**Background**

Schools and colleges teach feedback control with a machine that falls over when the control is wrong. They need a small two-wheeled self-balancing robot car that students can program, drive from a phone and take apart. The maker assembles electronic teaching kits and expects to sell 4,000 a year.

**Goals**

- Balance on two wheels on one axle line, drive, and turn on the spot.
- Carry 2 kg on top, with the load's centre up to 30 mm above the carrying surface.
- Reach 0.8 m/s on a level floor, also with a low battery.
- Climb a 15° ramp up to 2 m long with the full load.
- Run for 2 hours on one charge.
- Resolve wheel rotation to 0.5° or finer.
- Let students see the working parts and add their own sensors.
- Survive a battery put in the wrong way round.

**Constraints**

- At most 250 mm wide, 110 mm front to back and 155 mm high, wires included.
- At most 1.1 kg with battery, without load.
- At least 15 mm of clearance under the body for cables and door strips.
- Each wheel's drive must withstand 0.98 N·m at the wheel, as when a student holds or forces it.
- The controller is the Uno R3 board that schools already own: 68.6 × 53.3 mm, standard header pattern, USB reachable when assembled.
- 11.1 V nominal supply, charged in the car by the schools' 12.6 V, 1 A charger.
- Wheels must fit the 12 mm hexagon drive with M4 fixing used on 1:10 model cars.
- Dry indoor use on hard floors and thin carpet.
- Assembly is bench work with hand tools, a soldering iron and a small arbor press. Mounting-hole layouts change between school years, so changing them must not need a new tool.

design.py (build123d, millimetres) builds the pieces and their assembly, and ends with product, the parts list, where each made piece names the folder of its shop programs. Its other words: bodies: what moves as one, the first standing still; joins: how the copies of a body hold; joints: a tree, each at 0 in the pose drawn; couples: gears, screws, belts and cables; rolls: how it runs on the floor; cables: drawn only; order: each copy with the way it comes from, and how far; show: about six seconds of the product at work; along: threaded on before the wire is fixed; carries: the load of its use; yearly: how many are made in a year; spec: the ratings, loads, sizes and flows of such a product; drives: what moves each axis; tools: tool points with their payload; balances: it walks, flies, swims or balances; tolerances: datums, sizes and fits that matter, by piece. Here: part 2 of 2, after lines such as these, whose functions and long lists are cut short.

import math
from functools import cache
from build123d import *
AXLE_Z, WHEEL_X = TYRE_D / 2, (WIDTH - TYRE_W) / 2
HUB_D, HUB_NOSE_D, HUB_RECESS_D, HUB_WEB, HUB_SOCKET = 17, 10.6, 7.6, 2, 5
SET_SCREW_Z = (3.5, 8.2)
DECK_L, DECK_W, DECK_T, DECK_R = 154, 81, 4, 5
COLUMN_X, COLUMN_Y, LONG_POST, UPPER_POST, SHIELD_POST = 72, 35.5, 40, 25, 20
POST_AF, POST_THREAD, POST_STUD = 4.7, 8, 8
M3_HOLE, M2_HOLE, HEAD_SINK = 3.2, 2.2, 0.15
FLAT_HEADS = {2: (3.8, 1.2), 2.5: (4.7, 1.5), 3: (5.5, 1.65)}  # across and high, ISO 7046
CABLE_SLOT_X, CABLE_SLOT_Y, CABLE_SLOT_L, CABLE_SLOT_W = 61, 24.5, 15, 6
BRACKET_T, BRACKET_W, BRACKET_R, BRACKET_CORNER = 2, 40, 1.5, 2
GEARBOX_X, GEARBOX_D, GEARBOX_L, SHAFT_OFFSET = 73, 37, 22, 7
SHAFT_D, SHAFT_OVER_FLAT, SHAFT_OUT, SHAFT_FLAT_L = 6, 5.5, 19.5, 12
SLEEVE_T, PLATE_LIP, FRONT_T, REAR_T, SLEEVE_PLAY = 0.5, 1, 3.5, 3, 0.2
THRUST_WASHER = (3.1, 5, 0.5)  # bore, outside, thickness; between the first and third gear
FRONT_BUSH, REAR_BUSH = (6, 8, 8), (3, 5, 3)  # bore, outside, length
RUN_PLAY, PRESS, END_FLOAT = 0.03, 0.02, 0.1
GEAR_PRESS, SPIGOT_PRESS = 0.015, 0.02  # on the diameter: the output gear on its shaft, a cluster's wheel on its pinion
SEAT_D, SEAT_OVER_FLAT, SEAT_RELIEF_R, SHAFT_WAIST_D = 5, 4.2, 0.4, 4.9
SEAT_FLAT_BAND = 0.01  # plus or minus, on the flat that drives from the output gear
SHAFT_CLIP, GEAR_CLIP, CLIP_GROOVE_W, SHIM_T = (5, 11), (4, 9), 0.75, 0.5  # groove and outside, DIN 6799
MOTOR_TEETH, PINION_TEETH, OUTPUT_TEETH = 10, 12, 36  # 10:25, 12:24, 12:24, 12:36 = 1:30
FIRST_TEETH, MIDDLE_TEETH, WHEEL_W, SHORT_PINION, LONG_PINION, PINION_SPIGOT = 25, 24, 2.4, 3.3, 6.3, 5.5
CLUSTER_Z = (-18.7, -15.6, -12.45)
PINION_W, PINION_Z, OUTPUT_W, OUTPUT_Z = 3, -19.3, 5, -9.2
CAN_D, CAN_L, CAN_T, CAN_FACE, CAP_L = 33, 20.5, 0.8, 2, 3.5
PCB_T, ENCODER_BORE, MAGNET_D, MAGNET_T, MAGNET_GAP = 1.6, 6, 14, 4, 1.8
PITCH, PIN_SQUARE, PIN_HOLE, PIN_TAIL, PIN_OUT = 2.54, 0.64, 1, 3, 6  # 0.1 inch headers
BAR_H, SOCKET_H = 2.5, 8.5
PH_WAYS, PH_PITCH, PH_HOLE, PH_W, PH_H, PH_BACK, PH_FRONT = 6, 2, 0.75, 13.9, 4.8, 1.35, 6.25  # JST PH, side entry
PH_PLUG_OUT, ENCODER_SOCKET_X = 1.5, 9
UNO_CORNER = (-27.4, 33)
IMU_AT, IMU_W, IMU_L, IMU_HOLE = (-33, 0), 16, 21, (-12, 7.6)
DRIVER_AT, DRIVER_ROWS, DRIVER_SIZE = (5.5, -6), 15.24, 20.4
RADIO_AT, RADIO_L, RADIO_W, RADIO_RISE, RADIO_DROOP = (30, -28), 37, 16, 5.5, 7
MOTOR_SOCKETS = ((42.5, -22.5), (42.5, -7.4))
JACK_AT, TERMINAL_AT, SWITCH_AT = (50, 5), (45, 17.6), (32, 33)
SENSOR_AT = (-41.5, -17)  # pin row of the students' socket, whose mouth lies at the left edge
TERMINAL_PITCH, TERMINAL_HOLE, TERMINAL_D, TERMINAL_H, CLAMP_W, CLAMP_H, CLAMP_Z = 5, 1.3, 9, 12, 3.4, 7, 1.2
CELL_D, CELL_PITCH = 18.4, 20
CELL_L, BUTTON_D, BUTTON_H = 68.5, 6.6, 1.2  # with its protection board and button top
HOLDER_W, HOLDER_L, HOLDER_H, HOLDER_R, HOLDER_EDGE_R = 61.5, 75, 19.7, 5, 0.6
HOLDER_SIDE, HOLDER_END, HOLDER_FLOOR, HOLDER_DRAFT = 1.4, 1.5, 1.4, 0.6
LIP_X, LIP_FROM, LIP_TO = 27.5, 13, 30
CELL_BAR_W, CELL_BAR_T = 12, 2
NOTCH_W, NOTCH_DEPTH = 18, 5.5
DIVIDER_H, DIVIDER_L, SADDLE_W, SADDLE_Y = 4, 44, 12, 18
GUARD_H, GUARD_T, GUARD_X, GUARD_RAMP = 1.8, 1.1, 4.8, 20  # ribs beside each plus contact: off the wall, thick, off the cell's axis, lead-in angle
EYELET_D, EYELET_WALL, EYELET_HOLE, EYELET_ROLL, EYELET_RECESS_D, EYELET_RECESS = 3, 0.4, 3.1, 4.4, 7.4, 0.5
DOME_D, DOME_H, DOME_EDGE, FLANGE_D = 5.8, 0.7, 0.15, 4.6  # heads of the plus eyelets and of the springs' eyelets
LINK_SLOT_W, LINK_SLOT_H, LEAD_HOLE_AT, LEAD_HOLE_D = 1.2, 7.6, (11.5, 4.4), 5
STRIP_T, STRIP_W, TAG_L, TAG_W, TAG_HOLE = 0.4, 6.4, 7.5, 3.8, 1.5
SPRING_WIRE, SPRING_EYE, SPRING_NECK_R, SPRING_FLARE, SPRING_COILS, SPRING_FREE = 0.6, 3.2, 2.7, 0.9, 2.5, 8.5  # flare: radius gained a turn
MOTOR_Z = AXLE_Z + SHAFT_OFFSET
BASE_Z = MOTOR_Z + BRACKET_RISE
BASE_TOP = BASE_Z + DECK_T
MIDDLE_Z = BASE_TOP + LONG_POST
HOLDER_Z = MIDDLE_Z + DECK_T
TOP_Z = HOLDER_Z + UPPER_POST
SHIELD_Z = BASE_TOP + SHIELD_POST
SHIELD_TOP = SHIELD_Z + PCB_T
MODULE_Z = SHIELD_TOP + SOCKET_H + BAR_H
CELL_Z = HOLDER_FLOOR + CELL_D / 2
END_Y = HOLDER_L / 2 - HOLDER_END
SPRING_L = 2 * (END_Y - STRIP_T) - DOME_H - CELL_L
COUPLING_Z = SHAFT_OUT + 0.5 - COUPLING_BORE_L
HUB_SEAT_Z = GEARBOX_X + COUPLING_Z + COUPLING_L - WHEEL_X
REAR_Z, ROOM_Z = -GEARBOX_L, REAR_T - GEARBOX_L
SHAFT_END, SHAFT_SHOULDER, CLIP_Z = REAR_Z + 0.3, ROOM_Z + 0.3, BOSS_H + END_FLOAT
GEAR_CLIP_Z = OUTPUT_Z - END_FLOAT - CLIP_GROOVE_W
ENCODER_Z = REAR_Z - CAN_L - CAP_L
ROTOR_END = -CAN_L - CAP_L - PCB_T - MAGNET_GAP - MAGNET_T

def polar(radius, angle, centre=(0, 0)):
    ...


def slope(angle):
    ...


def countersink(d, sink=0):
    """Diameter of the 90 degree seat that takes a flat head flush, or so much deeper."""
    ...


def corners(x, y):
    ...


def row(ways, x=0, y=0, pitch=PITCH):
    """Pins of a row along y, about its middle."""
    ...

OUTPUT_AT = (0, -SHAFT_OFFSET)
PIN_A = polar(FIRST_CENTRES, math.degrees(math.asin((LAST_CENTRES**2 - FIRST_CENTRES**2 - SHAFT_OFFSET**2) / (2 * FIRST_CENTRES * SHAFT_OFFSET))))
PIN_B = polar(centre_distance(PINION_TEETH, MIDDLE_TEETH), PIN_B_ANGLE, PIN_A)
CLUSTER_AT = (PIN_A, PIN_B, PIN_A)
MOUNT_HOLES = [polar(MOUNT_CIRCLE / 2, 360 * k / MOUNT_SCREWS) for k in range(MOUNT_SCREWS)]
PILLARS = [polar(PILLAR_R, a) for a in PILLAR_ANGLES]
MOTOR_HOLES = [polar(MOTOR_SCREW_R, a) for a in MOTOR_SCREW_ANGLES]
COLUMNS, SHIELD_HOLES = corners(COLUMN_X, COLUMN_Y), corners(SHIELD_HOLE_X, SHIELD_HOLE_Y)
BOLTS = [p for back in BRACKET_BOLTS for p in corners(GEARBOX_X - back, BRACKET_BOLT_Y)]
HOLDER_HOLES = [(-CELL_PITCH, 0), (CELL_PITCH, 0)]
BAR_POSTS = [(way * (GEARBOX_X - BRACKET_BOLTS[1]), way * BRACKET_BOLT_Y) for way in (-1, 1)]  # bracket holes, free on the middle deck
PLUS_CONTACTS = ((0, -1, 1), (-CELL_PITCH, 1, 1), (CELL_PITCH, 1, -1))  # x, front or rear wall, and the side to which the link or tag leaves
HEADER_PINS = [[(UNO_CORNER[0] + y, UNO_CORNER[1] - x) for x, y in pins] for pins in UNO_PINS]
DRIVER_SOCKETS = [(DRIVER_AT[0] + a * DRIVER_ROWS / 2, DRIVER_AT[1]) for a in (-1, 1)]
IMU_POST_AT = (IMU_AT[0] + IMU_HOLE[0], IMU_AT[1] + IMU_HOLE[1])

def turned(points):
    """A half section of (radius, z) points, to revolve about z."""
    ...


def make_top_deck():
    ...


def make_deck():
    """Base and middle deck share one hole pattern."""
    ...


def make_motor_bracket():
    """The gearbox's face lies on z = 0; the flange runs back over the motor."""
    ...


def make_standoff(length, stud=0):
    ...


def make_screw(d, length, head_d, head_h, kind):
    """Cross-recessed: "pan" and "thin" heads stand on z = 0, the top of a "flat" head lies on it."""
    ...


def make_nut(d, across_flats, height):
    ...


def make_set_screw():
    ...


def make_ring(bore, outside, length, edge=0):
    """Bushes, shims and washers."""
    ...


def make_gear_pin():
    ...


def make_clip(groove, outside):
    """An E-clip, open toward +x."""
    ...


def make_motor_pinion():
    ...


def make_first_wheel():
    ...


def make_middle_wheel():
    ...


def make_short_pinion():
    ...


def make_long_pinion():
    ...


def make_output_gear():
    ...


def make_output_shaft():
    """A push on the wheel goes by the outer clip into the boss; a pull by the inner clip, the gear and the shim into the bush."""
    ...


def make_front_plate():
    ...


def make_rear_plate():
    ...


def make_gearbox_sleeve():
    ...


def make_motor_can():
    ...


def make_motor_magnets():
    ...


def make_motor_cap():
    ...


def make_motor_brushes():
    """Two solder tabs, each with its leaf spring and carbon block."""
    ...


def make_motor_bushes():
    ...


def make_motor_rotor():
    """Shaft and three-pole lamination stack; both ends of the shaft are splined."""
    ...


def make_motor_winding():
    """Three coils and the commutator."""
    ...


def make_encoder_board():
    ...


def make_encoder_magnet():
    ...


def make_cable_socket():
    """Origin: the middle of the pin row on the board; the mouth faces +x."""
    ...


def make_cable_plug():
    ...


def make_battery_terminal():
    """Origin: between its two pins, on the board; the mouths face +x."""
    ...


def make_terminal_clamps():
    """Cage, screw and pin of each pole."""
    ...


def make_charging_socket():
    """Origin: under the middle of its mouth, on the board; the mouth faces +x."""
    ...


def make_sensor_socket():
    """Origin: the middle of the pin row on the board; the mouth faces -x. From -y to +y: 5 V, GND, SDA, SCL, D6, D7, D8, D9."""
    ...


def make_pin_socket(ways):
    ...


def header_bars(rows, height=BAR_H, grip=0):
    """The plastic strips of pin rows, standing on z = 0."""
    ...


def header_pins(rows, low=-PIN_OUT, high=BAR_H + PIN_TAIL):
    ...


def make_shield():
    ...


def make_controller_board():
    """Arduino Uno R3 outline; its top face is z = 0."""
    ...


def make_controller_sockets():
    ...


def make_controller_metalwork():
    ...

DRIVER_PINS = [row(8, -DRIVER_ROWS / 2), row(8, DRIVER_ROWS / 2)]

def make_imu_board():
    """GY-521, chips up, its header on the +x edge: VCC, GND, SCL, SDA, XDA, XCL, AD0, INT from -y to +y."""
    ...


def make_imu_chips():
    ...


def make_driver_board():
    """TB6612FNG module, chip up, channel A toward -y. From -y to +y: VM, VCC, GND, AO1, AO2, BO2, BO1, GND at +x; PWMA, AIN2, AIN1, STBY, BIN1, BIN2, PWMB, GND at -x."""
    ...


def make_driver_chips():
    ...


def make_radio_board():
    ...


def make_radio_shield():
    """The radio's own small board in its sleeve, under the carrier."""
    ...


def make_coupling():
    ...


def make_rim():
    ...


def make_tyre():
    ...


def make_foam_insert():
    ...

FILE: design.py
# ================================================================ Cell holder
def holder_room():
    """What the core takes out between the walls, open to the top."""
    half, top = HOLDER_W / 2 - HOLDER_SIDE, HOLDER_H + 1
    with BuildPart() as room:
        with BuildSketch(Plane.XY.offset(top)):
            RectangleRounded(2 * half, 2 * (END_Y + (top - CELL_Z) * slope(HOLDER_DRAFT)), 0.9)
        extrude(amount=HOLDER_FLOOR - top, taper=HOLDER_DRAFT)
        fillet(room.edges().group_by(Axis.Z)[0], 0.5)
    return room.part


def holder_lip_windows():
    """Under each lip the floor is open, so that the mould reaches it."""
    half, knee = HOLDER_W / 2 - HOLDER_SIDE, HOLDER_H - HOLDER_R
    with BuildPart() as windows:
        with BuildSketch(Plane.XY.offset(HOLDER_H)):
            with Locations(*corners((LIP_X + HOLDER_W) / 2, (LIP_FROM + LIP_TO) / 2)):
                Rectangle(HOLDER_W - LIP_X, LIP_TO - LIP_FROM)
        extrude(amount=-HOLDER_H, taper=-2)
        with BuildSketch(Plane.XZ):
            side = [(half + 0.2, 0), (half, knee + 0.6), (half - 0.7, knee + 2.2), (LIP_X - 1, knee + 3.9)]
            Polygon(*side, *[(-x, z) for x, z in side[::-1]], align=None)
        extrude(amount=HOLDER_L / 2, both=True, mode=Mode.INTERSECT)
    return windows.part


def holder_end_holes():
    """Eyelet holes with their recesses and the link's slot in each end wall; the lead hole in the rear one."""
    with BuildPart() as holes:
        for way in (-1, 1):
            wall = Plane((0, way * (HOLDER_L / 2 + 1), CELL_Z), (-way, 0, 0), (0, way, 0))
            with BuildSketch(wall):
                with GridLocations(CELL_PITCH, 0, 3, 1):
                    Circle(EYELET_RECESS_D / 2)
            extrude(amount=-EYELET_RECESS - 1)
            with BuildSketch(wall):
                with GridLocations(CELL_PITCH, 0, 3, 1):
                    Circle(EYELET_HOLE / 2)
                with Locations((CELL_PITCH / 2 + 0.5, 1)):
                    SlotOverall(LINK_SLOT_H, LINK_SLOT_W, rotation=90)
                if way > 0:
                    with Locations((-LEAD_HOLE_AT[0], LEAD_HOLE_AT[1] - CELL_Z)):
                        Circle(LEAD_HOLE_D / 2)
            extrude(amount=-HOLDER_END - 1.5)
    return holes.part


def holder_guards():
    """Two ribs beside each plus contact. A button passes between them; the flat end of a reversed cell rests on them, 0.7 off the contact.
    The low one lies under the link or tag. The tall one has a ramp, which lifts the button over the strip's edge as the cell goes down."""
    top, low = HOLDER_H - 1, CELL_Z - STRIP_W / 2 - 0.3
    face, foot = END_Y - GUARD_H, (CELL_Z - HOLDER_FLOOR) * slope(0.5)
    with BuildPart() as guards:
        for x, wall, strip in PLUS_CONTACTS:
            for side, height in ((strip, low), (-strip, top)):
                with BuildSketch(Plane.XY.offset(HOLDER_FLOOR)):
                    with Locations((x + side * GUARD_X, wall * (face - foot + GUARD_H * 0.75))):
                        Rectangle(GUARD_T, 1.5 * GUARD_H)
                extrude(amount=height - HOLDER_FLOOR, taper=0.5)
        with BuildSketch(Plane.YZ):
            ramp = [(END_Y + GUARD_H, top + 1), (END_Y + GUARD_H, top), (END_Y + 0.2, top), (face - 0.2, top - (GUARD_H + 0.4) / slope(GUARD_RAMP))]
            Polygon(*ramp[::-1], *[(-y, z) for y, z in ramp], align=None)
        extrude(amount=HOLDER_W / 2, both=True, mode=Mode.SUBTRACT)
    return guards.part


@cache
def make_cell_holder():
    half, knee = HOLDER_W / 2, HOLDER_H - HOLDER_R
    foot = half - knee * slope(HOLDER_DRAFT)
    with BuildPart() as outside:
        with BuildSketch(Plane.XZ) as section:
            Polygon((-foot, 0), (foot, 0), (half, knee - 0.5), (half - 0.1, HOLDER_H), (0.1 - half, HOLDER_H), (-half, knee - 0.5), align=None)
            fillet(section.vertices().group_by(Axis.Y)[-1], HOLDER_R)
        extrude(amount=HOLDER_L / 2, both=True)
        fillet([edge for end in outside.faces().filter_by(Axis.Y) for edge in end.edges() if edge.center().Z > 1], HOLDER_EDGE_R)
    with BuildPart() as lips:  # they curl over the outer cells
        with BuildSketch(Plane.XY.offset(HOLDER_H)):
            with Locations(*corners((LIP_X + HOLDER_W) / 2, (LIP_FROM + LIP_TO) / 2)):
                Rectangle(HOLDER_W - LIP_X, LIP_TO - LIP_FROM)
        extrude(amount=-HOLDER_R, taper=-2)
        add(outside.part, mode=Mode.INTERSECT)
    with BuildPart() as saddles:  # each cell lies in two
        with BuildSketch(Plane.XY.offset(HOLDER_FLOOR)):
            with GridLocations(CELL_PITCH, 2 * SADDLE_Y, 3, 2):
                Rectangle(SADDLE_W, HOLDER_SIDE)
        extrude(amount=1.8, taper=1)
        with Locations(*[(k * CELL_PITCH, 0, CELL_Z - 0.05) for k in (-1, 0, 1)]):
            Cylinder(CELL_D / 2, HOLDER_L, rotation=(90, 0, 0), mode=Mode.SUBTRACT)
    with BuildPart() as holder:
        add(outside.part)
        add(holder_room(), mode=Mode.SUBTRACT)
        with BuildSketch(Plane.YZ.offset(-HOLDER_W)):  # finger notches, and reliefs that let the lips spring
            low, top = HOLDER_H - NOTCH_DEPTH, HOLDER_H + 1
            Polygon((-NOTCH_W / 2, low), (NOTCH_W / 2, low), (LIP_FROM, top), (-LIP_FROM, top), align=None)
            for way in (-1, 1):
                Polygon(*[(way * (LIP_TO + 2.2), low + 0.8), (way * (LIP_TO + 3.8), low + 0.8), (way * (END_Y - 0.2), top), (way * LIP_TO, top)][::way], align=None)
        extrude(amount=2 * HOLDER_W, mode=Mode.SUBTRACT)
        add(lips.part)
        add(holder_lip_windows(), mode=Mode.SUBTRACT)
        with BuildSketch(Plane.XY.offset(HOLDER_FLOOR)):
            with GridLocations(CELL_PITCH, 0, 2, 1):
                Rectangle(HOLDER_SIDE, DIVIDER_L)
        extrude(amount=DIVIDER_H, taper=1)
        add(saddles.part)
        add(holder_guards())
        add(holder_end_holes(), mode=Mode.SUBTRACT)
        with Locations(*[(x, y, HOLDER_FLOOR) for x, y in HOLDER_HOLES]):
            CounterSinkHole(M3_HOLE / 2, countersink(2.5, HEAD_SINK) / 2, HOLDER_FLOOR, 90)
    return holder.part


def make_cell_bar():
    """Keeps the cells in the holder, clear of the top deck."""
    length = math.dist(*BAR_POSTS)
    with BuildPart() as bar:
        with BuildSketch():
            SlotCenterToCenter(length, CELL_BAR_W)
            with GridLocations(length, 0, 2, 1):
                Circle(M3_HOLE / 2, mode=Mode.SUBTRACT)
        extrude(amount=CELL_BAR_T)
    return bar.part


def make_cell_link():
    with BuildPart() as link:
        with BuildSketch():
            SlotCenterToCenter(CELL_PITCH, STRIP_W)
            with GridLocations(CELL_PITCH, 0, 2, 1):
                Circle(EYELET_HOLE / 2, mode=Mode.SUBTRACT)
        extrude(amount=STRIP_T)
    return link.part


def make_lead_tag():
    with BuildPart() as tag:
        with BuildSketch():
            Circle(STRIP_W / 2)
            with Locations((TAG_L / 2, 0)):
                SlotCenterToCenter(TAG_L, TAG_W)
            Circle(EYELET_HOLE / 2, mode=Mode.SUBTRACT)
            with Locations((TAG_L, 0)):
                Circle(TAG_HOLE / 2, mode=Mode.SUBTRACT)
        extrude(amount=STRIP_T)
    return tag.part


def eyelet_shank(grip):
    """(radius, z) from under the head, round the end that is rolled over in the wall's recess, to the bore."""
    r, bore, end = EYELET_D / 2, EYELET_D / 2 - EYELET_WALL, -grip - EYELET_RECESS
    return [(r, 0), (r, -grip), (EYELET_ROLL / 2, -grip), (EYELET_ROLL / 2, end), (bore, end)]


def make_eyelet():
    """As set. The head on z = 0 is a plus contact, domed so that a cell's button slides up it."""
    shank = eyelet_shank(STRIP_T + HOLDER_END - EYELET_RECESS)
    crown, edge = (shank[-1][0], DOME_H), (DOME_D / 2, DOME_EDGE)
    with BuildPart() as eyelet:
        with BuildSketch(Plane.XZ):
            with BuildLine():
                Polyline(edge, (DOME_D / 2, 0), *shank, crown)
                TangentArc(crown, edge, tangent=(1, -slope(10)))
            make_face()
        revolve(axis=Axis.Z)
        fillet(eyelet.edges().group_by(Axis.Z)[0], 0.35)
    return eyelet.part


def make_spring_eyelet():
    """As set. The flat head on z = 0 pinches a spring's eye on to the link or tag."""
    shank = eyelet_shank(SPRING_WIRE + STRIP_T + HOLDER_END - EYELET_RECESS)
    with BuildPart() as eyelet:
        revolve(turned([(FLANGE_D / 2, EYELET_WALL), (FLANGE_D / 2, 0), *shank, (shank[-1][0], EYELET_WALL)]), Axis.Z)
        fillet(eyelet.edges().group_by(Axis.Z)[0], 0.35)
    return eyelet.part


def make_cell_spring():
    """As fitted, with 7 N on the cell. A flat eye lies on z = 0; from it the coils widen by more than a wire a turn, so that they nest, and the last half turn is level."""
    wire, eye, steps = SPRING_WIRE / 2, (SPRING_EYE + SPRING_WIRE) / 2, 12
    points = []
    for turns in (k / steps for k in range(-steps, round((SPRING_COILS + 0.5) * steps) + 1)):
        radius = SPRING_NECK_R + SPRING_FLARE * turns if turns > 0 else max(eye, SPRING_NECK_R + 3 * (SPRING_NECK_R - eye) * turns)
        points.append((*polar(radius, 360 * turns), wire + (SPRING_L - SPRING_WIRE) * min(max(turns / SPRING_COILS, 0), 1)))
    with BuildPart() as spring:
        with BuildLine():
            coil = Spline(*points)
        with BuildSketch(Plane(coil @ 0, z_dir=coil % 0)):
            Circle(wire)
        sweep()
    return spring.part


def make_cell():
    r, shoulder = CELL_D / 2, CELL_L - BUTTON_H
    with BuildPart() as cell:
        revolve(turned([(0, 0), (r - 0.4, 0), (r, 0.5), (r, shoulder - 0.5), (r - 0.4, shoulder), (BUTTON_D / 2, shoulder), (BUTTON_D / 2, CELL_L), (0, CELL_L)]), Axis.Z)
    return cell.part


# ================================================================ Places
def meshing(angle, at, teeth, other_at, other_teeth):
    """How far a gear is turned so that it meshes with one that is turned by angle."""
    toward = math.degrees(math.atan2(other_at[1] - at[1], other_at[0] - at[0]))
    return toward + 180 + (180 - (angle - toward) * teeth) / other_teeth


THIRD_TURN = meshing(0, OUTPUT_AT, OUTPUT_TEETH, PIN_A, PINION_TEETH)
SECOND_TURN = meshing(THIRD_TURN, PIN_A, MIDDLE_TEETH, PIN_B, PINION_TEETH)
FIRST_TURN = meshing(SECOND_TURN, PIN_B, MIDDLE_TEETH, PIN_A, PINION_TEETH)
ROTOR_TURN = meshing(FIRST_TURN, PIN_A, FIRST_TEETH, (0, 0), MOTOR_TEETH)

FLIP = Rot(180, 0, 0)
GEARBOXES = [Plane((way * GEARBOX_X, 0, MOTOR_Z), (0, way, 0), (way, 0, 0)).location for way in (-1, 1)]  # left, right
CLUSTERS = [[g * Pos(*at, z) * Rot(0, 0, turn) for at, z, turn in zip(CLUSTER_AT, CLUSTER_Z, (FIRST_TURN, SECOND_TURN, THIRD_TURN))] for g in GEARBOXES]
SHAFTS = [g * Pos(OUTPUT_AT) for g in GEARBOXES]
MOTORS = [g * Pos(0, 0, REAR_Z) for g in GEARBOXES]
ENCODERS = [g * Pos(0, 0, ENCODER_Z) * FLIP for g in GEARBOXES]
WHEELS = [s * Pos(0, 0, WHEEL_X - GEARBOX_X) for s in SHAFTS]
CABLE_SOCKETS = [e * Pos(ENCODER_SOCKET_X, 0, PCB_T) for e in ENCODERS] + [Pos(*at, SHIELD_TOP) for at in MOTOR_SOCKETS]
CONTROLLER = Pos(*UNO_CORNER, SHIELD_Z - BAR_H - SOCKET_H) * Rot(0, 0, -90)
IMU, DRIVER, RADIO = (Pos(*at, SHIELD_TOP + SOCKET_H) for at in (IMU_AT, DRIVER_AT, RADIO_AT))
# The inside of the holder's front and rear wall, z toward the cells. The outer cells have their plus at the rear.
FRONT_WALL, REAR_WALL = (Plane((0, way * END_Y, HOLDER_Z + CELL_Z), (way, 0, 0), (0, -way, 0)).location for way in (-1, 1))
SPRING_SEATS = [wall * Pos(x, 0, STRIP_T) for wall, x in ((FRONT_WALL, CELL_PITCH), (REAR_WALL, 0), (FRONT_WALL, -CELL_PITCH))]
PLUS_SEATS = [(FRONT_WALL if wall < 0 else REAR_WALL) * Pos(wall * x, 0, STRIP_T) for x, wall, _ in PLUS_CONTACTS]
TAGS = [wall * Pos(CELL_PITCH, 0, 0) * Rot(0, 0, 180) for wall in (FRONT_WALL, REAR_WALL)]  # level, so that the plus tag stays 5 mm above the black lead

if __name__ == "__main__":
    deck, bracket, nut, holder_nut, set_screw = make_deck(), make_motor_bracket(), make_nut(3, 5.5, 2.4), make_nut(2.5, 5, 2), make_set_screw()
    long_post, upper_post, shield_post = make_standoff(LONG_POST), make_standoff(UPPER_POST, POST_STUD), make_standoff(SHIELD_POST)
    deck_screw, board_screw = make_screw(3, 8, 5.5, 1, "thin"), make_screw(3, 6, 5.5, 1, "thin")
    bolt, wheel_screw = make_screw(3, 10, 5.6, 2.4, "pan"), make_screw(4, 6, 7, 2.6, "pan")
    motor_screw, holder_screw, gearbox_screw = (make_screw(d, length, *FLAT_HEADS[d], "flat") for d, length in ((3, 5), (2.5, 8), (2, 8)))
    front_plate, rear_plate, sleeve, pin = make_front_plate(), make_rear_plate(), make_gearbox_sleeve(), make_gear_pin()
    front_bush, rear_bush = (make_ring(bore, outside + PRESS, length, 0.25) for bore, outside, length in (FRONT_BUSH, REAR_BUSH))
    pinion, short_pinion, long_pinion = make_motor_pinion(), make_short_pinion(), make_long_pinion()
    first_wheel, middle_wheel, output_gear, thrust_washer = make_first_wheel(), make_middle_wheel(), make_output_gear(), make_ring(*THRUST_WASHER)
    shaft, shim, shaft_clip, gear_clip = make_output_shaft(), make_ring(SHAFT_D, 2 * SHAFT_D, SHIM_T), make_clip(*SHAFT_CLIP), make_clip(*GEAR_CLIP)
    can, magnets, cap, brushes, bushes, rotor, winding = make_motor_can(), make_motor_magnets(), make_motor_cap(), make_motor_brushes(), make_motor_bushes(), make_motor_rotor(), make_motor_winding()
    encoder, magnet, socket, plug, module_socket = make_encoder_board(), make_encoder_magnet(), make_cable_socket(), make_cable_plug(), make_pin_socket(8)
    coupling, rim, tyre, foam = make_coupling(), make_rim(), make_tyre(), make_foam_insert()
    link, tag, eyelet, spring_eyelet, spring, cell = make_cell_link(), make_lead_tag(), make_eyelet(), make_spring_eyelet(), make_cell_spring(), make_cell()
    assembly = Compound(children=[
        *[Pos(0, 0, z) * deck for z in (BASE_Z, MIDDLE_Z)],  # Deck
        Pos(0, 0, TOP_Z) * make_top_deck(),  # Top deck-1
        *[Pos(*at, BASE_TOP) * long_post for at in COLUMNS],  # Long standoff
        *[Pos(*at, HOLDER_Z) * upper_post for at in COLUMNS],  # Upper standoff
        *[Pos(*at, BASE_TOP) * shield_post for at in SHIELD_HOLES],  # Shield standoff
        *[Pos(*at, BASE_Z) * FLIP * deck_screw for at in COLUMNS + SHIELD_HOLES],  # Deck screw
        *[Pos(*at, TOP_Z + DECK_T) * deck_screw for at in COLUMNS],  # Deck screw
        *[g * bracket for g in GEARBOXES],  # Motor bracket
        *[Pos(*at, BASE_Z - BRACKET_T) * FLIP * bolt for at in BOLTS],  # Bracket bolt
        *[Pos(*at, BASE_TOP) * nut for at in BOLTS],  # Nut
        *[g * Pos(*at, BRACKET_T) * motor_screw for g in GEARBOXES for at in MOUNT_HOLES],  # Motor screw
        *[g * front_plate for g in GEARBOXES],  # Front plate
        *[m * rear_plate for m in MOTORS],  # Rear plate
        *[m * Pos(0, 0, PLATE_LIP + SLEEVE_PLAY / 2) * sleeve for m in MOTORS],  # Gearbox sleeve
        *[g * Pos(*at, -HEAD_SINK) * gearbox_screw for g in GEARBOXES for at in PILLARS],  # Gearbox screw
        *[m * Pos(*at, REAR_T - HEAD_SINK) * motor_screw for m in MOTORS for at in MOTOR_HOLES],  # Motor screw
        *[m * Pos(*at, 0.3) * pin for m in MOTORS for at in (PIN_A, PIN_B)],  # Gear pin
        *[s * Pos(0, 0, -FRONT_T) * front_bush for s in SHAFTS],  # Front bush
        *[s * Pos(0, 0, REAR_Z) * rear_bush for s in SHAFTS],  # Rear bush
        *[g * Pos(0, 0, PINION_Z) * Rot(0, 0, ROTOR_TURN) * pinion for g in GEARBOXES],  # Motor pinion
        *[first * first_wheel for first, _, _ in CLUSTERS],  # First wheel
        *[at * middle_wheel for places in CLUSTERS for at in places[1:]],  # Middle wheel
        *[at * short_pinion for places in CLUSTERS for at in places[:2]],  # Short pinion
        *[third * long_pinion for _, _, third in CLUSTERS],  # Long pinion
        *[first * Pos(0, 0, WHEEL_W + SHORT_PINION) * thrust_washer for first, _, _ in CLUSTERS],  # Thrust washer
        *[s * Pos(0, 0, OUTPUT_Z) * output_gear for s in SHAFTS],  # Output gear
        *[s * shaft for s in SHAFTS],  # Output shaft
        *[s * Pos(0, 0, OUTPUT_Z + OUTPUT_W) * shim for s in SHAFTS],  # Shim
        *[s * Pos(0, 0, CLIP_Z + 0.02) * shaft_clip for s in SHAFTS],  # Shaft clip
        *[s * Pos(0, 0, GEAR_CLIP_Z + 0.02) * Rot(0, 0, 90) * gear_clip for s in SHAFTS],  # Gear clip
        *[m * can for m in MOTORS],  # Motor can
        *[m * magnets for m in MOTORS],  # Motor magnets
        *[m * cap for m in MOTORS],  # Motor cap
        *[m * brushes for m in MOTORS],  # Motor brushes
        *[m * bushes for m in MOTORS],  # Motor bushes
        *[m * rotor for m in MOTORS],  # Motor rotor
        *[m * winding for m in MOTORS],  # Motor winding
        *[e * encoder for e in ENCODERS],  # Encoder board
        *[m * Pos(0, 0, ROTOR_END) * magnet for m in MOTORS],  # Encoder magnet
        *[at * socket for at in CABLE_SOCKETS],  # Cable socket
        *[at * plug for at in CABLE_SOCKETS],  # Cable plug
        *[s * Pos(0, 0, COUPLING_Z) * coupling for s in SHAFTS],  # Coupling
        *[s * Pos(0, SHAFT_OVER_FLAT - SHAFT_D / 2 + 3, COUPLING_Z + z) * Rot(-90, 0, 0) * set_screw for s in SHAFTS for z in SET_SCREW_Z],  # Set screw
        *[w * rim for w in WHEELS],  # Rim
        *[w * tyre for w in WHEELS],  # Tyre
        *[w * foam for w in WHEELS],  # Foam insert
        *[w * Pos(0, 0, HUB_SEAT_Z + HUB_WEB) * wheel_screw for w in WHEELS],  # Wheel screw
        Pos(0, 0, SHIELD_Z) * make_shield(),  # Shield-1
        *[Pos(*at, SHIELD_TOP) * board_screw for at in SHIELD_HOLES],  # Board screw
        Pos(0, 0, SHIELD_Z - BAR_H) * header_bars(HEADER_PINS),  # Header strips-1
        Pos(0, 0, SHIELD_Z - BAR_H) * header_pins(HEADER_PINS),  # Header pins-1
        *[Pos(*at, SHIELD_TOP) * module_socket for at in (IMU_AT, *DRIVER_SOCKETS)],  # Module socket
        Pos(*RADIO_AT, SHIELD_TOP) * make_pin_socket(4),  # Radio socket-1
        Pos(*TERMINAL_AT, SHIELD_TOP) * make_battery_terminal(),  # Battery terminal-1
        Pos(*TERMINAL_AT, SHIELD_TOP) * make_terminal_clamps(),  # Terminal clamps-1
        Pos(*JACK_AT, SHIELD_TOP) * make_charging_socket(),  # Charging socket-1
        Pos(*SENSOR_AT, SHIELD_TOP) * make_sensor_socket(),  # Sensor socket-1
        CONTROLLER * make_controller_board(),  # Controller board-1
        CONTROLLER * make_controller_sockets(),  # Controller sockets-1
        CONTROLLER * make_controller_metalwork(),  # Controller metalwork-1
        IMU * make_imu_board(),  # IMU board-1
        IMU * make_imu_chips(),  # IMU chips-1
        IMU * header_pins([row(8)]),  # IMU pins-1
        Pos(*IMU_POST_AT, SHIELD_TOP) * make_standoff(SOCKET_H + BAR_H),  # IMU standoff-1
        Pos(*IMU_POST_AT, SHIELD_Z) * FLIP * board_screw,  # Board screw-5
        Pos(*IMU_POST_AT, MODULE_Z + PCB_T) * board_screw,  # Board screw-6
        DRIVER * make_driver_board(),  # Driver board-1
        DRIVER * make_driver_chips(),  # Driver chips-1
        DRIVER * header_pins(DRIVER_PINS),  # Driver pins-1
        RADIO * make_radio_board(),  # Radio board-1
        RADIO * make_radio_shield(),  # Radio chip-1
        RADIO * header_pins([row(4)], high=RADIO_RISE + PIN_TAIL),  # Radio pins-1
        Pos(0, 0, HOLDER_Z) * make_cell_holder(),  # Cell holder-1
        *[Pos(*at, HOLDER_Z + HOLDER_FLOOR - HEAD_SINK) * holder_screw for at in HOLDER_HOLES],  # Holder screw
        *[Pos(*at, MIDDLE_Z) * FLIP * holder_nut for at in HOLDER_HOLES],  # Holder nut
        *[wall * Pos(-CELL_PITCH / 2, 0, 0) * link for wall in (FRONT_WALL, REAR_WALL)],  # Cell link
        *[at * tag for at in TAGS],  # Lead tag
        *[at * eyelet for at in PLUS_SEATS],  # Eyelet
        *[at * Pos(0, 0, SPRING_WIRE) * spring_eyelet for at in SPRING_SEATS],  # Spring eyelet
        *[at * spring for at in SPRING_SEATS],  # Cell spring
        *[at * Pos(0, 0, SPRING_L) * cell for at in SPRING_SEATS],  # Cell
        *[Pos(*at, HOLDER_Z) * shield_post for at in BAR_POSTS],  # Shield standoff
        *[Pos(*at, MIDDLE_Z) * FLIP * deck_screw for at in BAR_POSTS],  # Deck screw
        Pos(0, 0, HOLDER_Z + SHIELD_POST) * Rot(0, 0, math.degrees(math.atan2(*BAR_POSTS[1][::-1]))) * make_cell_bar(),  # Cell bar-1
        *[Pos(*at, HOLDER_Z + SHIELD_POST + CELL_BAR_T) * board_screw for at in BAR_POSTS],  # Board screw
    ])


# ================================================================ Wiring
WIRE_D, LEAD_D = 1.2, 1.3


def wire(points, start, end, d, finish):
    """A wire through the points, which leaves and arrives in the given directions."""
    p = [Vector(q) for q in points]
    ways = [Vector(start), *[(c - b).normalized() + (b - a).normalized() for a, b, c in zip(p, p[1:], p[2:])], Vector(end)]
    return {"d": d, "finish": finish, "through": [["frame", [round(v, 2) for v in q], [round(v, 3) for v in w.normalized()]] for q, w in zip(p, ways)]}


def motor_cable(side, stations):
    """Six wires from an encoder's plug to the shield's. A station is the cable's middle and the step from wire to wire; where that is short, they lie in two rows."""
    first, last = ((CABLE_SOCKETS[k] * Pos(PH_FRONT + PH_PLUG_OUT - 1, 0, PH_H / 2)).position for k in (side, side + 2))
    stations = [(Vector(at), Vector(step)) for at, step in [(first, (0, 0, PH_PITCH)), *stations, (last, (0, PH_PITCH, 0))]]
    wires = [[] for _ in range(PH_WAYS)]
    for n, (at, step) in enumerate(stations):
        heading = stations[min(n + 1, len(stations) - 1)][0] - stations[max(n - 1, 0)][0]
        aside = heading.cross(step).normalized() * math.sqrt(max(WIRE_D**2 - step.length**2, 0)) / 2
        for k, points in enumerate(wires):
            points.append(at + step * (k - (PH_WAYS - 1) / 2) + aside * (-1) ** k)
    return [wire(points, (0, 2 * side - 1, 0), (-1, 0, 0), WIRE_D, "black plastic") for points in wires]


def through_slot(y):
    """Under the base beside the right bracket, and up through its slot."""
    return [((CABLE_SLOT_X - 21, y, BASE_Z - 8), (-0.15, 0, 0.65)), ((CABLE_SLOT_X - 7, y, BASE_Z - 4), (-0.3, 0, 0.6)), ((CABLE_SLOT_X - 1, y, BASE_Z + 2), (-0.65, 0, 0.15))]


def round_column(radius, start, turn, z, rise, steps):
    """Points of a wire that winds round the rear right column."""
    return [(*polar(radius, start + turn * k, COLUMNS[3]), z + rise * k) for k in range(steps)]


def terminal(pole):
    return [(TERMINAL_AT[0] + x, TERMINAL_AT[1] + pole * TERMINAL_PITCH / 2, SHIELD_TOP + z) for x, z in ((11, 4.5), (0, 3.5))]


LEFT_CABLE = [((-22, -20.3, 40), (0, 0, 1.8)), ((-17, -22.3, 40.5), (0, 0, 1.5)), ((0, -22, 41), (-0.2, 0, 0.9)), ((22, -23.5, 48.5), (-0.25, 0, 0.8)), *through_slot(-CABLE_SLOT_Y),
              ((60, -27, 73), (-0.7, 0, 0.1)), ((62, -36, 77), (-0.9, -0.3, 0.9)), ((73, -42, 77.5), (0, -0.5, 1.5)), ((84, -38, 80), (0.5, -0.3, 0.8)), ((86.5, -29, 86.5), (0.55, 0.2, 0.45)),
              ((77, -22.5, 92), (0.1, 0.9, 0.5)), ((60, -22.5, 92), (0, 1.8, 0))]
RIGHT_CABLE = [((24.3, 20.1, 40), (0, 0, 1.8)), ((28, 23.5, 42.5), (-0.5, 0, 1.2)), ((32, 24.5, 51), (-0.6, 0, 0.4)), *through_slot(CABLE_SLOT_Y),
               ((64, 25, 70.8), (-0.35, 0, 0.6)), ((70.5, 28.5, 73), (-0.1, 0, 0.7)), *[(at, (0, 0, 0.9)) for at in round_column(4.4, -15, 60, 76.5, 2.3, 4)],
               ((66.5, 24, 87), (-0.2, 0, 1.2)), ((66, 12, 87.5), (-0.7, 0, 0.6)), ((65.5, 1, 88.3), (-0.9, 0.5, 0.2)), ((58.5, -7, 91), (-0.3, 1.7, 0))]  # under the charger's plug
MINUS_TAG, PLUS_TAG = ((at * Pos(TAG_L, 0, STRIP_T + LEAD_D / 2)).position for at in TAGS)
LEAD_X, LEAD_Z, FLOOR_Z = LEAD_HOLE_AT[0], HOLDER_Z + LEAD_HOLE_AT[1], HOLDER_Z + HOLDER_FLOOR + 1
PLUS_LEAD = [PLUS_TAG, (LEAD_X + 0.6, END_Y - 1.3, LEAD_Z + 2.8), (LEAD_X + 0.3, END_Y + 0.8, LEAD_Z + 0.9), (13, 41.5, 117.5), (18, 45.3, 118.5), (30, 46.5, 118.5), (52, 45, 112), (61, 41.5, 107), (68, 39.4, 105.2),
             *round_column(4.3, 90, -45, 104.5, -0.65, 12), (71, 29.5, 97), (63, 25.5, 96.5), *terminal(1)]
# The black lead runs back along the floor between two cells, and crosses under the rear spring to the hole.
MINUS_LEAD = [MINUS_TAG, (MINUS_TAG.X + 0.5, 1.2 - END_Y, FLOOR_Z + 3.5), (MINUS_TAG.X, 4 - END_Y, FLOOR_Z + 0.4), (MINUS_TAG.X, 8 - END_Y, FLOOR_Z), (MINUS_TAG.X, -22, FLOOR_Z), (MINUS_TAG.X, 22, FLOOR_Z), (MINUS_TAG.X + 0.5, END_Y - 5, FLOOR_Z),
              (-7.5, END_Y - 1.4, FLOOR_Z), (0, END_Y - 1.3, FLOOR_Z), (LEAD_X - 3, END_Y - 1.4, FLOOR_Z + 0.3), (LEAD_X - 0.6, END_Y - 0.4, LEAD_Z - 1.1), (LEAD_X, END_Y + 1.5, LEAD_Z - 1.1), (12.8, 41, 115.2),
              (17, 44.5, 115), (30, 45.5, 114), (52, 44, 106.5), (61, 41, 104), (68, 39.4, 102.9), *round_column(4.3, 90, -45, 102.3, -0.65, 12), (71, 28.5, 95.5), (63, 22.5, 98), *terminal(-1)]


# ================================================================ Product
def copies(name, *numbers):
    return [f"{name}-{n}" for n in numbers]


def span(name, first, last):
    return copies(name, *range(first, last + 1))


def put(names, way=None, travel=30):
    return {"put": names, "from": list(way), "travel": travel} if way else {"put": names}


def thread(male, d, start, end, x=0, y=0):
    return {"male": male, "d": d, "pitch": {2: 0.4, 2.5: 0.45, 3: 0.5, 4: 0.7}[d], "from": [x, y, start], "to": [x, y, end]}


def made(folder, material, finish, **more):
    return {"folder": folder, "material": material, "finish": finish, **more}


def bought(name, material, finish, grams=None, **more):
    return {"bought": name, "material": material, "finish": finish, **({"grams": grams} if grams else {}), **more}

def standoff(length):
    depth = min(POST_THREAD, length / 2)
    return bought(f"hexagon standoff M3 x {length:g}, female-female, 4.7 across flats, brass", "brass", "brass", threads=[thread(False, 3, 0, depth), thread(False, 3, length, length - depth)])


def screw(name, d, length, start=0):
    return bought(f"{name} M{d} x {length}, cross recess", "steel", "nickel", threads=[thread(True, d, start, -length)])


def flat_screw(d, length):
    return screw("flat head screw ISO 7046", d, length, -FLAT_HEADS[d][1])


SIDES = (("left", 1, -1), ("right", 2, 1))
STAGES = ("first gear", "second gear", "third gear")
MOTOR = "brushed DC motor 520, 12 V, 11000 rpm, 0.36 A rated, 2.8 A stalled, shaft at both ends"
UNO, IMU_UNIT = "controller board Uno R3, ATmega328P, 5 V, 16 MHz", "inertial sensor module GY-521, MPU-6050, 5 V"
DRIVER_UNIT, RADIO_UNIT = "motor driver module TB6612FNG, 15 V, 2 x 1.2 A, 3.2 A peak", "Bluetooth serial module HC-06, 5 V"
TERMINAL = "screw terminal block, 2 ways, 5 mm pitch, 10 A"
HEADERS = "pin header set for Uno R3, 6 + 8 + 8 + 10 ways, 2.54 mm pitch"
GREASE = "lithium gear grease NLGI 2, safe for polycarbonate"  # each gearbox is greased for life before its sleeve goes on
MOTOR_PARTS = ("Motor can", "Motor magnets", "Motor cap", "Motor brushes", "Motor bushes", "Motor rotor", "Motor winding")
ABOVE, BELOW = (0, 0, 1), (0, 0, -1)


def clusters(n):
    """Wheel and pinion of each cluster gear in one gearbox."""
    return [[f"First wheel-{n}", f"Short pinion-{2 * n - 1}"], [f"Middle wheel-{2 * n - 1}", f"Short pinion-{2 * n}"], [f"Middle wheel-{2 * n}", f"Long pinion-{n}"]]


def side_bodies(side, n):
    wheel = ("Output shaft", "Output gear", "Shim", "Shaft clip", "Gear clip", "Coupling", "Rim", "Tyre", "Foam insert", "Wheel screw")
    return {f"{side} wheel": [f"{name}-{n}" for name in wheel] + copies("Set screw", 2 * n - 1, 2 * n),
            f"{side} rotor": [f"{name}-{n}" for name in ("Motor rotor", "Motor winding", "Motor pinion", "Encoder magnet")],
            **{f"{side} {stage}": pair for stage, pair in zip(STAGES, clusters(n))}}


def side_joints(side, n):
    places = {"wheel": OUTPUT_AT, "rotor": (0, 0), **dict(zip(STAGES, CLUSTER_AT))}
    return [{"name": f"{side} {name}", "type": "hinge", "on": "frame", "moves": f"{side} {name}", "axis": [1, 0, 0],
             "at": [round(v, 3) for v in (GEARBOXES[n - 1] * Pos(*at, -GEARBOX_L / 2)).position]} for name, at in places.items()]


def side_couples(side, n):
    joints = [f"{side} {name}" for name in ("rotor", *STAGES, "wheel")]
    gears = [f"Motor pinion-{n}", *sum(clusters(n), []), f"Output gear-{n}"]
    ratios = [FIRST_TEETH / MOTOR_TEETH, MIDDLE_TEETH / PINION_TEETH, MIDDLE_TEETH / PINION_TEETH, OUTPUT_TEETH / PINION_TEETH]
    return [{"follows": joints[k], "drive": joints[k + 1], "ratio": -ratios[k], "between": gears[2 * k:2 * k + 2]} for k in (3, 2, 1, 0)]


def side_joins(n):
    """The tyre is pulled over the rim's flange and drops into its grooves, where the squeeze of the beads carries the torque."""
    pairs = [("Motor pinion", "Motor rotor", "press"), ("Encoder magnet", "Motor rotor", "press"), ("Output gear", "Output shaft", "press"), ("Front bush", "Front plate", "press"),
             ("Rear bush", "Rear plate", "press"), ("Shaft clip", "Output shaft", "snap"), ("Gear clip", "Output shaft", "snap"),
             ("Encoder board", "Motor brushes", "solder"), ("Cable socket", "Encoder board", "solder"), ("Tyre", "Rim", "snap")]
    return [[f"{a}-{n}", f"{b}-{n}", how] for a, b, how in pairs] + [[pin, f"Rear plate-{n}", "press"] for pin in copies("Gear pin", 2 * n - 1, 2 * n)] + [[*pair, "press"] for pair in clusters(n)]


def gearmotor_steps(side, n, way):
    out, back, one = (way, 0, 0), (-way, 0, 0), lambda name: [f"{name}-{n}"]
    return [{"group": f"{side} rear plate", "steps": [put(one("Rear plate")), put(one("Rear bush") + copies("Gear pin", 2 * n - 1, 2 * n), out)]},
            {"group": f"{side} front plate", "steps": [put(one("Front plate")), put(one("Front bush"), back)]},
            {"group": f"{side} shaft", "steps": [put(one("Output shaft")), put(one("Output gear"), back), put(one("Gear clip"), BELOW, 15), put(one("Shim"), out)]},
            *[{"group": f"{side} {stage}", "steps": [put([wheel]), put([pinion], out)]} for stage, (wheel, pinion) in zip(STAGES, clusters(n))],
            {"group": f"{side} encoder", "steps": [put(one("Encoder board")), put(one("Cable socket"), back)]},
            {"group": f"{side} gearmotor", "steps": [
                put([f"{name}-{n}" for name in MOTOR_PARTS]), put(one("Motor pinion"), out), put([f"@{side} rear plate"], out), put(copies("Motor screw", 11 + 2 * n, 12 + 2 * n), out),
                put([f"@{side} first gear"], out) | {"grease": f"pins, bores and thrust faces of all three gears: 0.3 g of {GREASE}"}, put(one("Thrust washer"), out),
                *[put([f"@{side} {stage}"], out) for stage in STAGES[1:]], put([f"@{side} shaft"], out) | {"grease": f"all four meshes: 1.5 g of {GREASE}"},
                put(one("Gearbox sleeve"), out, 50), put([f"@{side} front plate"], out, 40),
                put(span("Gearbox screw", 3 * n - 2, 3 * n), out), put(one("Shaft clip"), (0, -way, 0), 15), put([f"@{side} encoder"], back), put(one("Encoder magnet"), back)]},
            put([f"@{side} gearmotor"], back, 24) | {"path": [[-24 * way, 0, 0], [0, 0, -45]]},
            put(span("Motor screw", 6 * n - 5, 6 * n), out)]


def wheel_steps(side, n, way):
    out, one = (way, 0, 0), lambda name: [f"{name}-{n}"]
    return [put(one("Coupling"), out), put(copies("Set screw", 2 * n - 1, 2 * n), ABOVE, 10),
            {"group": f"{side} wheel", "steps": [put(one("Rim")), put(one("Foam insert"), out), put(one("Tyre"), out)]},
            put([f"@{side} wheel"], out, 40), put(one("Wheel screw"), out)]


product = {
    "name": "Two-wheeled car",
    "yearly": 4000,
    "pieces": {
        "Deck": made("deck", "acrylic", "clear"),
        "Top deck": made("top_deck", "acrylic", "clear"),
        "Motor bracket": made("motor_bracket", "steel DC01", "black paint"),
        "Front plate": made("front_plate", "zinc", "zinc"),
        "Rear plate": made("rear_plate", "zinc", "zinc"),
        "Gearbox sleeve": made("gearbox_sleeve", "polycarbonate", "clear"),
        "Motor pinion": made("motor_pinion", "brass C360", "brass"),
        "First wheel": made("first_wheel", "sintered steel", "steel"),
        "Middle wheel": made("middle_wheel", "sintered steel", "steel"),
        "Short pinion": made("short_pinion", "case-hardening steel 16MnCr5", "steel"),
        "Long pinion": made("long_pinion", "case-hardening steel 16MnCr5", "steel"),
        "Output gear": made("output_gear", "sintered steel", "steel"),
        "Output shaft": made("output_shaft", "steel C45", "steel"),
        "Encoder board": made("encoder_board", "FR4", "blue"),
        "Coupling": made("coupling", "brass C360", "brass"),
        "Rim": made("rim", "ABS", "#0f86e0 chrome"),  # vacuum-metallised, not plated, under a blue lacquer
        "Tyre": made("tyre", "rubber NR", "black rubber"),
        "Foam insert": made("foam_insert", "foam", "dark grey foam"),
        "Shield": made("shield", "FR4", "black"),
        "Cell holder": made("cell_holder", "ABS", "black plastic"),
        "Cell bar": made("cell_bar", "acrylic", "clear"),
        "Cell link": made("cell_link", "brass C260", "nickel"),
        "Lead tag": made("lead_tag", "brass C260", "nickel"),
        "Long standoff": standoff(LONG_POST),
        "Shield standoff": standoff(SHIELD_POST),
        "IMU standoff": standoff(SOCKET_H + BAR_H),
        "Upper standoff": bought(f"male-female hexagon standoff M3 x {UPPER_POST} + {POST_STUD}, 4.7 across flats, brass", "brass", "brass",
                                 threads=[thread(True, 3, 0, -POST_STUD), thread(False, 3, UPPER_POST, UPPER_POST - POST_THREAD)]),
        "Deck screw": screw("thin head screw", 3, 8),
        "Board screw": screw("thin head screw", 3, 6),
        "Wheel screw": screw("pan head screw JIS B1111", 4, 6),
        "Motor screw": flat_screw(3, 5),
        "Holder screw": flat_screw(2.5, 8),
        "Gearbox screw": flat_screw(2, 8),
        "Bracket bolt": {"bought": "ISO7045 M3x10"},
        "Nut": {"bought": "ISO4032 M3"},
        "Holder nut": {"bought": "ISO4032 M2.5"},
        "Set screw": {"bought": "ISO4026 M3x3"},
        "Shaft clip": {"bought": "DIN6799 5"},
        "Gear clip": {"bought": "DIN6799 4"},
        "Shim": bought("shim ring 6 x 12 x 0.5, steel, DIN 988", "steel", "steel"),
        "Thrust washer": bought("thrust washer 3.1 x 5 x 0.5, phosphor bronze", "phosphor bronze", "bronze"),
        "Gear pin": bought("hardened dowel pin 3 m6 x 20, steel, ISO 8734", "hardened steel", "steel"),
        "Front bush": bought("sintered bronze bush 6 x 8 x 8", "sintered bronze", "bronze"),
        "Rear bush": bought("sintered bronze bush 3 x 5 x 3", "sintered bronze", "bronze"),
        "Motor can": bought(MOTOR, "steel", "zinc steel", 22, threads=[thread(False, 3, 0, -CAN_FACE, *at) for at in MOTOR_HOLES]),
        "Motor magnets": bought(MOTOR, "ferrite", "dark grey", 17),
        "Motor cap": bought(MOTOR, "PA6", "black plastic", 2),
        "Motor brushes": bought(MOTOR, "phosphor bronze", "tin", 0.6),
        "Motor bushes": bought(MOTOR, "sintered bronze", "bronze", 0.6),
        "Motor rotor": bought(MOTOR, "steel", "steel", 16),
        "Motor winding": bought(MOTOR, "copper", "copper", 11),
        "Encoder magnet": bought("encoder magnet disc 14 x 2 x 4, 22 poles, bonded ferrite", "bonded ferrite", "black plastic", 2.2),
        "Cable socket": bought("board socket JST S6B-PH-K, 6 ways, 2 mm pitch, side entry, 2 A", "PA6", "white plastic", 0.4),
        "Cable plug": bought("crimp plug JST PHR-6, 6 ways, 2 mm pitch, 2 A", "PA6", "white plastic", 0.3),
        "Module socket": bought("pin header, female 1x8, 2.54 mm pitch, 8.5 mm high", "PBT", "black plastic", 0.5),
        "Radio socket": bought("pin header, female 1x4, 2.54 mm pitch, 8.5 mm high", "PBT", "black plastic", 0.3),
        "Sensor socket": bought("pin header, female 1x8, 2.54 mm pitch, side entry", "PBT", "black plastic", 0.6),
        "Charging socket": bought("DC power socket 5.5 x 2.1, board mounting, 2 A", "PBT", "black plastic", 1.6),
        "Battery terminal": bought(TERMINAL, "PA6", "#4fa864 plastic", 0.8),
        "Terminal clamps": bought(TERMINAL, "brass", "nickel", 1.6),
        "Header strips": bought(HEADERS, "PBT", "black plastic", 0.7),
        "Header pins": bought(HEADERS, "brass", "tin", 1.3),
        "Controller board": bought(UNO, "FR4", "#2f7f78 plastic", 11),
        "Controller sockets": bought(UNO, "PBT", "black plastic", 8),
        "Controller metalwork": bought(UNO, "steel", "nickel", 6),
        "IMU board": bought(IMU_UNIT, "FR4", "#3c66b0 plastic", 1),
        "IMU chips": bought(IMU_UNIT, "PBT", "black plastic", 0.3),
        "IMU pins": bought(IMU_UNIT, "brass", "tin", 0.3),
        "Driver board": bought(DRIVER_UNIT, "FR4", "#4a1c1c plastic", 1.3),
        "Driver chips": bought(DRIVER_UNIT, "PBT", "black plastic", 0.7),
        "Driver pins": bought(DRIVER_UNIT, "brass", "tin", 0.6),
        "Radio board": bought(RADIO_UNIT, "FR4", "#6f9fd8 plastic", 1.6),
        "Radio chip": bought(RADIO_UNIT, "FR4", "#c9cde0 plastic", 1.4),
        "Radio pins": bought(RADIO_UNIT, "brass", "tin", 0.2),
        "Eyelet": bought("tubular rivet 3 x 0.4 x 3, domed head, brass", "brass", "brass", set=True),
        "Spring eyelet": bought("tubular rivet 3 x 0.4 x 3.5, flat head, brass", "brass", "brass", set=True),
        "Cell spring": bought(f"conical battery contact spring with {SPRING_EYE} mm rivet eye, wire {SPRING_WIRE}, {SPRING_FREE} free, 1.05 N/mm", "spring steel", "nickel", flexible=True),
        "Cell": bought(f"protected lithium-ion cell 18650, button top, {CELL_D} x {CELL_L}, 3.7 V, 2000 mAh, cuts off at 4.25 V, 2.5 V and 7 A", "steel", "#e0303c plastic", 46),
    },
    # The press fit of each cluster gear carries its torque; the output shaft's flat must neither split its sintered gear nor let it rock.
    "tolerances": {
        **{wheel: {"features": [{"at": [0, 0, WHEEL_W / 2], "size": "H6"}]} for wheel in ("First wheel", "Middle wheel")},
        **{pinion: {"features": [{"at": [(PINION_SPIGOT + SPIGOT_PRESS) / 2, 0, WHEEL_W / 2], "size": "js5"}]} for pinion in ("Short pinion", "Long pinion")},
        "Output shaft": {"features": [{"at": [0, SEAT_OVER_FLAT - SEAT_D / 2, OUTPUT_Z + OUTPUT_W / 2], "place": SEAT_FLAT_BAND}]},
    },
    "bodies": {"frame": [], **side_bodies("left", 1), **side_bodies("right", 2)},
    "joins": [
        *side_joins(1), *side_joins(2),
        *[[f"Cable plug-{n}", f"Cable socket-{n}", "press"] for n in (1, 2, 3, 4)],
        *[[part, "Shield-1", "solder"] for part in ["Header pins-1", "Terminal clamps-1", "Charging socket-1", "Sensor socket-1", "Radio socket-1", *span("Module socket", 1, 3), *copies("Cable socket", 3, 4)]],
        *[[part, "Controller board-1", "solder"] for part in ("Controller sockets-1", "Controller metalwork-1")],
        *[[f"{module} pins-1", f"{module} board-1", "solder"] for module in ("IMU", "Driver", "Radio")],
        ["Header pins-1", "Controller sockets-1", "press"], ["IMU pins-1", "Module socket-1", "press"], ["Radio pins-1", "Radio socket-1", "press"],
        *[["Driver pins-1", socket, "press"] for socket in copies("Module socket", 2, 3)],
        *[[f"Spring eyelet-{n}", f"Cell spring-{n}", "stake"] for n in (1, 2, 3)],
    ],
    "joints": side_joints("left", 1) + side_joints("right", 2),
    "couples": side_couples("left", 1) + side_couples("right", 2),
    "drives": [{"joint": f"{side} wheel", "by": [f"Motor can-{n}", f"Motor rotor-{n}"], "rated": 0.098, "peak": 0.74, "speed": 366 * 6, "brake": False} for side, n, _ in SIDES],
    "rolls": {"along": [0, -1, 0], "wheels": [[f"{side} wheel", f"Tyre-{n}"] for side, n, _ in SIDES]},
    "balances": True,
    "tools": [{"on": "Top deck-1", "at": [0, 0, TOP_Z + DECK_T], "payload_kg": 2}],
    "carries": [{"on": ["Top deck-1"], "newtons": 20}],
    # Rails. VM: 11.1 V (12.6 V charged) from three 18650 cells in series, 0.8 A at rated load and 5.3 A with both motors stalled, by the red and black lead (22 AWG) to the
    #        shield's terminal, 6 A fuse, 6 A slide switch and a cut-off that opens under 9.4 V. The 12.6 V 1 A charger, which limits its own current, plugs in behind the fuse.
    #        Each cell has its own protection board against overcharge, deep discharge and a short; a reversed cell makes no contact. With two leads there is no balancing: the fullest cell ends the charge.
    #        VIN: from VM through a diode, 0.05 A for the controller. Its own 5 V pin feeds only the driver's logic (2 mA), so that nothing feeds back into a USB port or a dead rail.
    #        5 V: from the shield's LM2596 (3 A); 0.09 A feed IMU, radio, the current limit and both encoders.
    # Left motor: bridge A of the TB6612 (1.2 A, 3.2 A peak; D10, A2, A3), by the outer two wires of the left six-wire cable (24 AWG); its encoder by the inner four, to D2 and D3.
    # Right motor: bridge B (D11, D12, D13), by the outer two wires of the right six-wire cable; its encoder by the inner four, to D4 and D5. STBY: A1.
    # A current sensor in each motor's lead holds that bridge's PWM low above 2.9 A, so that a reversal at speed (4.9 A without it) stays under the 3.2 A peak.
    # A resettable fuse in the same lead (holds 1.1 A, trips at 2 A) ends a stall within seconds, for the motor plugs (2 A) and the driver's supply pin (3 A); the TB6612 also shuts down when hot.
    # IMU: I2C on A4 and A5. Radio: serial on D0, parted by a small switch for uploads, and on D1 through a divider to 3.4 V. Both plug into the shield, as the controller does. Battery voltage: divider to A0.
    # Students' sensor socket: 5 V from the LM2596, ground, I2C on A4 and A5, and the free pins D6 to D9.
    # There is no brake, fan or stop button: the slide switch cuts the drives, and the program stops both motors past 30 degrees of lean.
    "cables": [*motor_cable(0, LEFT_CABLE), *motor_cable(1, RIGHT_CABLE),
               wire(PLUS_LEAD, BELOW, (-1, 0, 0), LEAD_D, "red plastic"), wire(MINUS_LEAD, BELOW, (-1, 0, 0), LEAD_D, "black plastic")],
    # Set screws, wheel screws, motor screws, gearbox screws and all nuts go in with a thread-locker that acrylic, ABS and polycarbonate bear
    # Each cable comes with its plugs crimped on and passes its slot plug first; the battery leads go into the terminal before the battery deck is set down. Only the plugs have steps
    "order": [
        put(["Deck-1"]), put(span("Motor bracket", 1, 2), BELOW), put(span("Bracket bolt", 1, 8), BELOW, 15), put(span("Nut", 1, 8), ABOVE),
        put(span("Long standoff", 1, 4) + span("Shield standoff", 1, 4), ABOVE), put(span("Deck screw", 1, 8), BELOW),
        *[step for side in SIDES for step in gearmotor_steps(*side)],
        *[step for side in SIDES for step in wheel_steps(*side)],
        {"group": "electronics", "steps": [
            put(["Shield-1"]), put(["Header strips-1", "Header pins-1"], BELOW), put(["Radio socket-1", *span("Module socket", 1, 3), *copies("Cable socket", 3, 4)], ABOVE),
            put(["Battery terminal-1", "Terminal clamps-1"], ABOVE), put(["Charging socket-1", "Sensor socket-1"], ABOVE), put(["IMU standoff-1"], ABOVE), put(["Board screw-5"], BELOW), put(["Controller board-1", "Controller sockets-1", "Controller metalwork-1"], BELOW),
            put(["IMU board-1", "IMU chips-1", "IMU pins-1"], ABOVE), put(["Board screw-6"], ABOVE), put(["Driver board-1", "Driver chips-1", "Driver pins-1"], ABOVE)]},
        put(["@electronics"], ABOVE, 50), put(span("Board screw", 1, 4), ABOVE),
        put(["Cable plug-1"], (0, -1, 0), 15), put(["Cable plug-2"], (0, 1, 0), 15), put(copies("Cable plug", 3, 4), (1, 0, 0), 15),
        put(["Radio board-1", "Radio chip-1", "Radio pins-1"], ABOVE),
        {"group": "battery deck", "steps": [
            put(["Cell holder-1"]), put(["Cell link-1", "Lead tag-1"], (0, 1, 0), 10), put(["Cell link-2", "Lead tag-2"], (0, -1, 0), 10),
            put(copies("Cell spring", 1, 3), (0, 1, 0), 10), put(["Eyelet-1", *copies("Spring eyelet", 1, 3)], (0, 1, 0), 10),
            put(["Cell spring-2"], (0, -1, 0), 10), put(["Spring eyelet-2", *copies("Eyelet", 2, 3)], (0, -1, 0), 10),
            put(["Deck-2"], BELOW), put(span("Holder screw", 1, 2), ABOVE), put(span("Holder nut", 1, 2), BELOW),
            put(span("Shield standoff", 5, 6), ABOVE), put(span("Deck screw", 13, 14), BELOW)]},
        put(["@battery deck"], ABOVE), put(span("Upper standoff", 1, 4), ABOVE),
        {"put": ["Cell-1"], "path": [[2.2, 0, 2.6], [0, 0, 30]]}, {"put": ["Cell-3"], "path": [[-2.2, 0, 2.6], [0, 0, 30]]}, put(["Cell-2"], ABOVE),
        put(["Cell bar-1"], ABOVE), put(span("Board screw", 7, 8), ABOVE),
        put(["Top deck-1"], ABOVE), put(span("Deck screw", 9, 12), ABOVE),
    ],
    "show": [{"move": {"roll": 15}, "seconds": 0.5}, {"move": {"roll": -25}, "seconds": 0.6}, {"move": {"roll": 400}, "seconds": 2.2}, {"move": {"roll": -20}, "seconds": 2.2}, {"move": {"roll": 0}, "seconds": 0.5}],
    "spec": {"size": [220, 83, 142], "grams": 950, "volts": 11.1, "run_hours": 2, "loads": [{"joint": f"{side} wheel", "newton_metres": 0.98} for side, _, _ in SIDES]},
}
